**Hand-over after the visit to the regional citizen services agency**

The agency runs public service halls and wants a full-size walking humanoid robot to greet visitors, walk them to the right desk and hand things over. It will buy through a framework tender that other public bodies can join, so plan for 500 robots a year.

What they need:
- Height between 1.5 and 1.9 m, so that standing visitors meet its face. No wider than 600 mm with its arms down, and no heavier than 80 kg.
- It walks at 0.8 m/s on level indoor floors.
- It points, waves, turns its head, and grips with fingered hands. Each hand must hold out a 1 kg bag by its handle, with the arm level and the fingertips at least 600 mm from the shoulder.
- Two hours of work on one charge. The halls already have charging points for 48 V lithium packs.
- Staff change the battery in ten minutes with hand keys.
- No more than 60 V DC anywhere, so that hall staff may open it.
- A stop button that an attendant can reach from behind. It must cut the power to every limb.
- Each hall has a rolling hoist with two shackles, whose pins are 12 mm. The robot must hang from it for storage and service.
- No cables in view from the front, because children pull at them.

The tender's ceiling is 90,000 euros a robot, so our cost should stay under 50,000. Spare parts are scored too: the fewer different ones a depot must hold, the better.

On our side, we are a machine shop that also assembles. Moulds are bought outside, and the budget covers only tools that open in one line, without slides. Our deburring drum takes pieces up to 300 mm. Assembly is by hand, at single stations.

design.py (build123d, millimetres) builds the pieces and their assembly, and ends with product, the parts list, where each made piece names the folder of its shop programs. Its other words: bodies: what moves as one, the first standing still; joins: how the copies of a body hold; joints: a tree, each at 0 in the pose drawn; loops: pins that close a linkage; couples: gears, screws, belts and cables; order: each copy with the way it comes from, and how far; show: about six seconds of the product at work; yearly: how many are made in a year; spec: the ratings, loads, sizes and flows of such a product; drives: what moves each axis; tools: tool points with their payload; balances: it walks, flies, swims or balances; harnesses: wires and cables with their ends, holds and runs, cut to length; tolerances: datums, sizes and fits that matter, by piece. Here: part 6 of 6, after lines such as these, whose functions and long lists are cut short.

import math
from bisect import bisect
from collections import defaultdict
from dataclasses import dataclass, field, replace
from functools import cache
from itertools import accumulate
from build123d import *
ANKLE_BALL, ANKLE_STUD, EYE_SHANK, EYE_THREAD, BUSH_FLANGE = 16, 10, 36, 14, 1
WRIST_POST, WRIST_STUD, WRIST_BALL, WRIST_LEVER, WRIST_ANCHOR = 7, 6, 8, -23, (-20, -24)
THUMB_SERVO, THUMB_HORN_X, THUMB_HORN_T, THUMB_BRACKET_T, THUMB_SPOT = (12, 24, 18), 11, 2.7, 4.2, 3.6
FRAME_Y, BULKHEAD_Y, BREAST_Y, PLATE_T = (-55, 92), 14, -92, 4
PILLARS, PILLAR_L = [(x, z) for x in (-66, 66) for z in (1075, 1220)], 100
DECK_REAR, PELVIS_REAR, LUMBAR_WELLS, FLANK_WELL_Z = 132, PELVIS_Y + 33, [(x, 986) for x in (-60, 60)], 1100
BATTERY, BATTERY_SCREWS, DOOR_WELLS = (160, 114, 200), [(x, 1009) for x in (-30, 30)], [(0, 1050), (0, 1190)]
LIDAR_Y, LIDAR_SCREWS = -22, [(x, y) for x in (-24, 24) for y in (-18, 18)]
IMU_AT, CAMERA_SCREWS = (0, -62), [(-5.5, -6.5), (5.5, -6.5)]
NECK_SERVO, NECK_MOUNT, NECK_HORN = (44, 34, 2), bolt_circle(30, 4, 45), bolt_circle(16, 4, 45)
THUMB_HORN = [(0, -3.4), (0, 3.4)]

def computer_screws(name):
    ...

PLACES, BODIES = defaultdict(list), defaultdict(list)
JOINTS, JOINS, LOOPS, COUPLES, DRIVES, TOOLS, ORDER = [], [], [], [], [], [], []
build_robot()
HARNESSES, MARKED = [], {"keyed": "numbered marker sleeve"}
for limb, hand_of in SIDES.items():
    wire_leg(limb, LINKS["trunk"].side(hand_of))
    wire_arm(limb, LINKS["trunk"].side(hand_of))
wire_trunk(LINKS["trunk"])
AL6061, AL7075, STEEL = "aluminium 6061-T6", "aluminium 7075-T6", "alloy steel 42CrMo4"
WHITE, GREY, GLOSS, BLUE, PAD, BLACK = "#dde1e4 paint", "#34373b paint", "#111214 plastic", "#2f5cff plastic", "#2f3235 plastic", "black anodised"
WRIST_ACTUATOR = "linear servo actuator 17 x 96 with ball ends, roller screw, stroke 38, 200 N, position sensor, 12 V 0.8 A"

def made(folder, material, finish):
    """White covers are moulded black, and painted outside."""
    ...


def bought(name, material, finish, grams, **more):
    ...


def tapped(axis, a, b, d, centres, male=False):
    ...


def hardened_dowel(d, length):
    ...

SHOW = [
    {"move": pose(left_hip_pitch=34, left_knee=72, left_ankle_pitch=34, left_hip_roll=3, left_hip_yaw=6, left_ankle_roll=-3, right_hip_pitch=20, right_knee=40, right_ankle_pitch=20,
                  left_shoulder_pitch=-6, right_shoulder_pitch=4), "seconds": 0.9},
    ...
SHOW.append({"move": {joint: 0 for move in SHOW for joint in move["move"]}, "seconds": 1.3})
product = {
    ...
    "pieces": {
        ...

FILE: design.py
        "Ankle ball joint stud": bought("ball joint rod end M8 with stud, ball 16, tilts 34 degrees, 3 kN", "bearing steel", "bright steel", 20, threads=tapped("z", -ANKLE_STUD, -ANKLE_STUD - 9, 8, [(0, 0)], male=True)),
        "Lock nut": {"bought": "ISO4035 M8"},
        "Flanged bush 8x9.5": bought("flanged composite bush 8 x 10 x 9.5, flange 15", "mild steel strip with sintered bronze and PTFE lining", "tin-plated steel", 2.75),
        "Flanged bush 10x7": bought("flanged composite bush 10 x 12 x 7, flange 18", "mild steel strip with sintered bronze and PTFE lining", "tin-plated steel", 2.87),
        "Ankle roll pin": bought("hardened and ground pivot pin 8 f7 x 20 with M4 pulling thread", "hardened steel, 60 HRC", "ground steel", 7.2),
        "Ankle pitch pin": bought("hardened and ground pivot pin 10 f7 x 16 with M4 pulling thread", "hardened steel, 60 HRC", "ground steel", 9.2),
        "Plain bush 14x10": bought("wrapped plain bush 14 x 16 x 10, PTFE lined, ISO 3547", "steel, bronze and PTFE", "bronze", 3.7),
        "Knee pin": bought("hardened and ground pivot pin 14 f7 x 21", "hardened steel, 60 HRC", "ground steel", 25),
        "Shoulder link": made("shoulder_link", AL7075, BLACK),
        "Shoulder cap": made("shoulder_cap", "aluminium 5052-H32", WHITE),
        "Upper arm link": made("upper_arm_link", AL7075, BLACK),
        "Elbow link": made("elbow_link", AL7075, BLACK),
        "Forearm link": made("forearm_link", AL7075, BLACK),
        "Forearm frame": made("forearm_frame", AL7075, BLACK),
        "Wrist cross": made("wrist_cross", "phosphor bronze", "bronze"),
        "Wrist yoke": made("wrist_yoke", AL7075, "aluminium"),
        "Elbow guard": made("elbow_guard", "rubber EPDM", "#2b2d30 rubber"),
        "Wrist actuator": bought(WRIST_ACTUATOR, "aluminium", "black anodised", 85),
        "Wrist actuator rod": bought(WRIST_ACTUATOR, "stainless steel", "bright steel", 11),
        "Wrist ball stud": bought(WRIST_ACTUATOR, "bearing steel", "bright steel", 2.5, threads=tapped("z", -WRIST_STUD, -WRIST_STUD - 6, 3, [(0, 0)], male=True)),
        "Left palm": made("left_palm", AL7075, BLACK),
        "Right palm": made("right_palm", AL7075, BLACK),
        "Left thumb bracket": made("left_thumb_bracket", AL7075, BLACK),
        "Right thumb bracket": made("right_thumb_bracket", AL7075, BLACK),
        "Left thumb": made("left_thumb", AL7075, BLACK),
        "Right thumb": made("right_thumb", AL7075, BLACK),
        "Knuckle": made("knuckle", AL7075, "aluminium"),
        "Finger phalanx": made("finger_phalanx", AL7075, BLACK),
        "Fingertip": made("fingertip", AL7075, BLACK),
        "Finger drive pin": bought("hardened undersize dowel pin 1.97 x 16", "hardened steel, 60 HRC", "ground steel", 0.4),
        "Finger pin 2x8": bought("hardened oversize dowel pin 2.02 x 8", "hardened steel, 60 HRC", "ground steel", 0.2),
        "Finger pin 2x16": bought("hardened oversize dowel pin 2.02 x 16", "hardened steel, 60 HRC", "ground steel", 0.4),
        "Finger link": made("finger_link", AL7075, "aluminium"),
        "Finger pad": made("finger_pad", "silicone", "black rubber"),
        "Finger actuator": bought("micro linear servo actuator 10 x 34, lead screw, stroke 15, 110 N, position sensor, 12 V 0.3 A", "aluminium, tinned pins", "black anodised", 18),
        "Finger actuator rod": bought("micro linear servo actuator 10 x 34, lead screw, stroke 15, 110 N, position sensor, 12 V 0.3 A", "stainless steel", "bright steel", 3),
        "Thumb servo": bought("micro bus servo 12 x 24 x 20, 0.9 N m, magnetic encoder, 12 V 0.3 A", "aluminium", "black anodised", 17, threads=tapped("z", -2 - THUMB_SERVO[2], 3 - THUMB_SERVO[2], 2, [(0, 0), (13, 0)])),
        "Thumb servo horn": bought("micro bus servo 12 x 24 x 20, 0.9 N m, magnetic encoder, 12 V 0.3 A", "steel", "bright steel", 2, threads=tapped("z", 0, -THUMB_HORN_T, 2, THUMB_HORN)),
        "Base deck": made("base_deck", AL6061, BLACK),
        "Side frame": made("side_frame", AL6061, BLACK),
        "Bulkhead": made("bulkhead", AL6061, BLACK),
        "Top deck": made("top_deck", AL6061, BLACK),
        "Breast plate": made("breast_plate", AL6061, BLACK),
        "Back plate": made("back_plate", AL6061, BLACK),
        "Stop button bridge": made("stop_button_bridge", AL6061, BLACK),
        "Rubber grommet": bought("rubber grommet for a 12 mm hole, 12 x 8, 3 mm panel", "rubber", "black rubber", 1, flexible=True),
        "Face plate": made("face_plate", AL6061, BLACK),
        "Head keel": made("head_keel", AL6061, BLACK),
        "Neck bracket": made("neck_bracket", AL6061, BLACK),
        "Neck column": made("neck_column", AL6061, BLACK),
        "Pillar": bought("hexagon standoff M4 x 100, 8 across flats, female both ends", "aluminium", "aluminium", 14, threads=tapped("z", 0, 12, 4, [(0, 0)]) + tapped("z", PILLAR_L, PILLAR_L - 12, 4, [(0, 0)])),
        "Neck servo": bought("servo actuator 44 x 36, planetary gearbox 36 to 1, 3 N m, absolute encoder, CAN, 48 V 0.6 A", "aluminium", "black anodised", 165, threads=tapped("z", -sum(NECK_SERVO[1:]), 8 - sum(NECK_SERVO[1:]), 3, NECK_MOUNT)),
        "Neck servo horn": bought("servo actuator 44 x 36, planetary gearbox 36 to 1, 3 N m, absolute encoder, CAN, 48 V 0.6 A", "steel", "bright steel", 28, threads=tapped("z", 0, -8, 3, NECK_HORN)),
        "Battery": bought("lithium-ion battery pack 48 V 14.4 Ah 700 Wh, 13 cells in series, with protection, thermistors, fuse, on-off button, precharging main switch, charge socket and CAN", "aluminium case", "dark grey paint", 5000, threads=tapped("y", DECK_REAR + 4, DECK_REAR - 4, 3, DOOR_WELLS)),
        "Motion computer": bought("motion computer, x86 with six CAN FD ports, 9 to 60 V, 35 W", "aluminium", "aluminium", 750, threads=tapped("y", BULKHEAD_Y - 8, BULKHEAD_Y - 18, 4, computer_screws("Motion computer"))),

        "Perception computer": bought("perception computer, 275 TOPS, with wireless LAN and 5G, 9 to 60 V, 60 W", "aluminium", "aluminium", 1450, threads=tapped("y", BULKHEAD_Y - 8, BULKHEAD_Y - 18, 4, computer_screws("Perception computer"))),
        "Lidar": bought("3D lidar, 360 x 59 degrees, 65 x 65 x 60, 12 V 6.5 W", "aluminium", "black anodised", 235, threads=tapped("z", 0, 7, 3, LIDAR_SCREWS)),
        "Lidar window": bought("3D lidar, 360 x 59 degrees, 65 x 65 x 60, 12 V 6.5 W", "coated glass", "#7a5a5e plastic", 30),
        "Fisheye camera": bought("fisheye camera module, USB, 5 V 1 W", "aluminium", "black plastic", 15, threads=tapped("y", 0, -5, 2, CAMERA_SCREWS)),
        "Colour camera": bought("colour camera module with microphones, USB, 5 V 1 W", "aluminium", "black plastic", 16, threads=tapped("y", 0, -5, 2, CAMERA_SCREWS)),
        "Waist depth camera": bought("depth camera 124 x 24 x 22, USB, 5 V 2.5 W", "aluminium", "black plastic", 100, threads=tapped("y", 0, -7, 3, [(-22.5, 4), (22.5, 4)])),
        "Head depth camera": bought("depth camera 64 x 18 x 18, USB, 5 V 2 W", "aluminium", "black plastic", 45, threads=tapped("y", 0, -7, 3, [(-22.5, 0), (22.5, 0)])),
        "Face display": bought("OLED display module 3.7 inch with two LED outputs, USB, 5 V 2 W", "glass and aluminium", "black plastic", 85, threads=tapped("y", 0, -7, 3, [(-38, 0), (38, 0)])),
        "Inertial unit": bought("inertial measurement unit, six axes, 5 V 0.3 W", "aluminium", "red anodised", 22),
        "Speaker": bought("speaker 48 mm, 4 ohm 5 W", "steel", "black plastic", 60),
        "Light bar": bought("LED light bar, blue, 12 V 2 W", "aluminium", "aluminium", 18),
        "LED module": bought("LED module 20 x 8 in a clear case, blue, 5 V 0.2 W", "PC", "white plastic", 0.7),
        "Cable tie mount": bought("self-adhesive cable tie mount 9 x 9", "PA6", "black plastic", 0.15),
        "Fan": bought("fan 50 x 10, 12 V 1.2 W", "PBT", "black plastic", 18),
        "Emergency stop button": bought("emergency stop button, 16 mm mount, mushroom 30, one opening contact", "PA6", "red plastic", 32, threads=[{"male": True, "d": 16, "pitch": 1, "from": [0, 0, 0], "to": [0, 0, -24]}]),
        "Stop button nut": bought("panel nut M16 x 1", "brass", "nickel", 5, threads=[{"male": False, "d": 16, "pitch": 1, "from": [0, 0, -PLATE_T], "to": [0, 0, -PLATE_T - 4]}]),
        "Visor window": made("visor_window", "PC", GLOSS),
        "Head shell": made("head_shell", "PC-ABS", GLOSS),
        "Left ear light": made("left_ear_light", "PC", "#1d1c5c plastic"),
        "Right ear light": made("right_ear_light", "PC", "#1d1c5c plastic"),
        "Collar": made("collar", "PC-ABS", GREY),
        "Chest cover": made("chest_cover", "PC-ABS", WHITE),
        "Chest light guide": made("chest_light_guide", "PC", BLUE),
        "Waist cover": made("waist_cover", "PC-ABS", GREY),
        "Sensor bezel": made("sensor_bezel", "PC-ABS", GREY),
        "Nape cover": made("nape_cover", "PC-ABS", GREY),
        "Back cover": made("back_cover", "PC-ABS V0", WHITE),
        "Left flank vent": made("left_flank_vent", "PC-ABS", PAD),
        "Right flank vent": made("right_flank_vent", "PC-ABS", PAD),
        "Lumbar cover": made("lumbar_cover", "PC-ABS V0", GREY),
        "Battery door": made("battery_door", "PC-ABS V0", GREY),
        "Shoulder ring": made("shoulder_ring", "PC-ABS", GLOSS),
        "Shoulder light guide": made("shoulder_light_guide", "acrylic", BLUE),
        "Left upper arm front cover": made("left_upper_arm_front_cover", "PC-ABS", WHITE),
        "Right upper arm front cover": made("right_upper_arm_front_cover", "PC-ABS", WHITE),
        "Left elbow front cover": made("left_elbow_front_cover", "PC-ABS", WHITE),
        "Right elbow front cover": made("right_elbow_front_cover", "PC-ABS", WHITE),
        "Forearm front cover": made("forearm_front_cover", "PC-ABS", WHITE),
        "Left thigh front cover": made("left_thigh_front_cover", "PC-ABS", WHITE),
        "Right thigh front cover": made("right_thigh_front_cover", "PC-ABS", WHITE),
        "Shin front cover": made("shin_front_cover", "PC-ABS", WHITE),
        "Left upper arm rear cover": made("left_upper_arm_rear_cover", "PC-ABS", WHITE),
        "Right upper arm rear cover": made("right_upper_arm_rear_cover", "PC-ABS", WHITE),
        "Left elbow rear cover": made("left_elbow_rear_cover", "PC-ABS", WHITE),
        "Right elbow rear cover": made("right_elbow_rear_cover", "PC-ABS", WHITE),
        "Forearm rear cover": made("forearm_rear_cover", "PC-ABS", WHITE),
        "Left thigh rear cover": made("left_thigh_rear_cover", "PC-ABS", WHITE),
        "Right thigh rear cover": made("right_thigh_rear_cover", "PC-ABS", WHITE),
        "Shin rear cover": made("shin_rear_cover", "PC-ABS", WHITE),
        "Elbow cap": made("elbow_cap", "PC-ABS", GREY),
        "Driver hood": made("driver_hood", "PC-ABS V0", PAD),
        "Left cuff": made("left_cuff", "PC-ABS", WHITE),
        "Right cuff": made("right_cuff", "PC-ABS", WHITE),
        "Forearm pad": made("forearm_pad", "TPU", PAD),
        "Left hand cover": made("left_hand_cover", "PC-ABS", GREY),
        "Right hand cover": made("right_hand_cover", "PC-ABS", GREY),
        "Left inner thigh panel": made("left_inner_thigh_panel", "PC-ABS", GREY),
        "Right inner thigh panel": made("right_inner_thigh_panel", "PC-ABS", GREY),
        "Left knee cap": made("left_knee_cap", "PC-ABS", GREY),
        "Right knee cap": made("right_knee_cap", "PC-ABS", GREY),
        "Left hip pad": made("left_hip_pad", "TPU", PAD),
        "Right hip pad": made("right_hip_pad", "TPU", PAD),
        "Shoe": made("shoe", "TPU", "#17181a plastic"),
        "Cap screw M2x6, lock patch": {"bought": "ISO4762 M2x6"},
        "Cap screw M2x8, lock patch": {"bought": "ISO4762 M2x8"},
        "Cap screw M2x16, lock patch": {"bought": "ISO4762 M2x16"},
        "Cap screw M2.5x10, lock patch": {"bought": "ISO4762 M2.5x10"},
        "Cap screw M3x10, lock patch": {"bought": "ISO4762 M3x10"},
        "Cap screw M3x14, lock patch": {"bought": "ISO4762 M3x14"},
        "Cap screw M3x20, lock patch": {"bought": "ISO4762 M3x20"},
        "Cap screw M3x25, lock patch": {"bought": "ISO4762 M3x25"},
        "Cap screw M3x50, lock patch": {"bought": "ISO4762 M3x50"},
        "Cap screw M4x20, lock patch": {"bought": "ISO4762 M4x20"},
        "Cap screw M5x25, lock patch": {"bought": "ISO4762 M5x25"},
        "Cap screw M5x35, lock patch": {"bought": "ISO4762 M5x35"},
        "Button screw M3x6, lock patch": {"bought": "ISO7380 M3x6"},
        "Button screw M3x8, lock patch": {"bought": "ISO7380 M3x8"},
        "Button screw M3x10, lock patch": {"bought": "ISO7380 M3x10"},
        "Button screw M3x12, lock patch": {"bought": "ISO7380 M3x12"},
        "Button screw M4x12, lock patch": {"bought": "ISO7380 M4x12"},
        "Button screw M4x16, lock patch": {"bought": "ISO7380 M4x16"},
        "Button screw M4x20, lock patch": {"bought": "ISO7380 M4x20"},
        "Button screw M5x12, lock patch": {"bought": "ISO7380 M5x12"},
        "Button screw M5x16, lock patch": {"bought": "ISO7380 M5x16"},
        "Button screw M6x16, lock patch": {"bought": "ISO7380 M6x16"},
        "Button screw M6x20, lock patch": {"bought": "ISO7380 M6x20"},
        "Tapping screw 2.9x13": {"bought": "TAPPING 2.9x13"},
        "Tapping screw 2.9x25": {"bought": "TAPPING 2.9x25"},
        "Dowel 5x16": {"bought": "ISO2338 5x16"},
        "Pull dowel 4x35": bought("pull dowel pin 4 m6 x 35 with M2.5 pulling thread", "hardened steel, 60 HRC", "ground steel", 3.3),
        "Pull dowel 5x10": bought("pull dowel pin 5 m6 x 10 with M2.5 pulling thread", "hardened steel, 60 HRC", "ground steel", 1.4),
        "Hardened dowel 3x18": hardened_dowel(3, 18),
        "Hardened dowel 4x20": hardened_dowel(4, 20),
        "Hardened dowel 5x20": hardened_dowel(5, 20),
        "Hardened dowel 6x20": hardened_dowel(6, 20),
        "Hardened dowel 8x24": hardened_dowel(8, 24),
    },
    "bodies": dict(BODIES),
    "joins": JOINS,
    "joints": JOINTS,
    "loops": LOOPS,
    "couples": COUPLES,
    "drives": DRIVES,
    "tools": TOOLS,
    "balances": True,
    "tolerances": {"together": [[f"{side} inner thigh half", f"{side} outer thigh half"] for side in ("Left", "Right")]},
    "harnesses": HARNESSES,
    "order": ORDER,
    "show": SHOW,
    "spec": {"grams": 69000, "volts": 48, "watts": 330, "run_hours": 2},
}
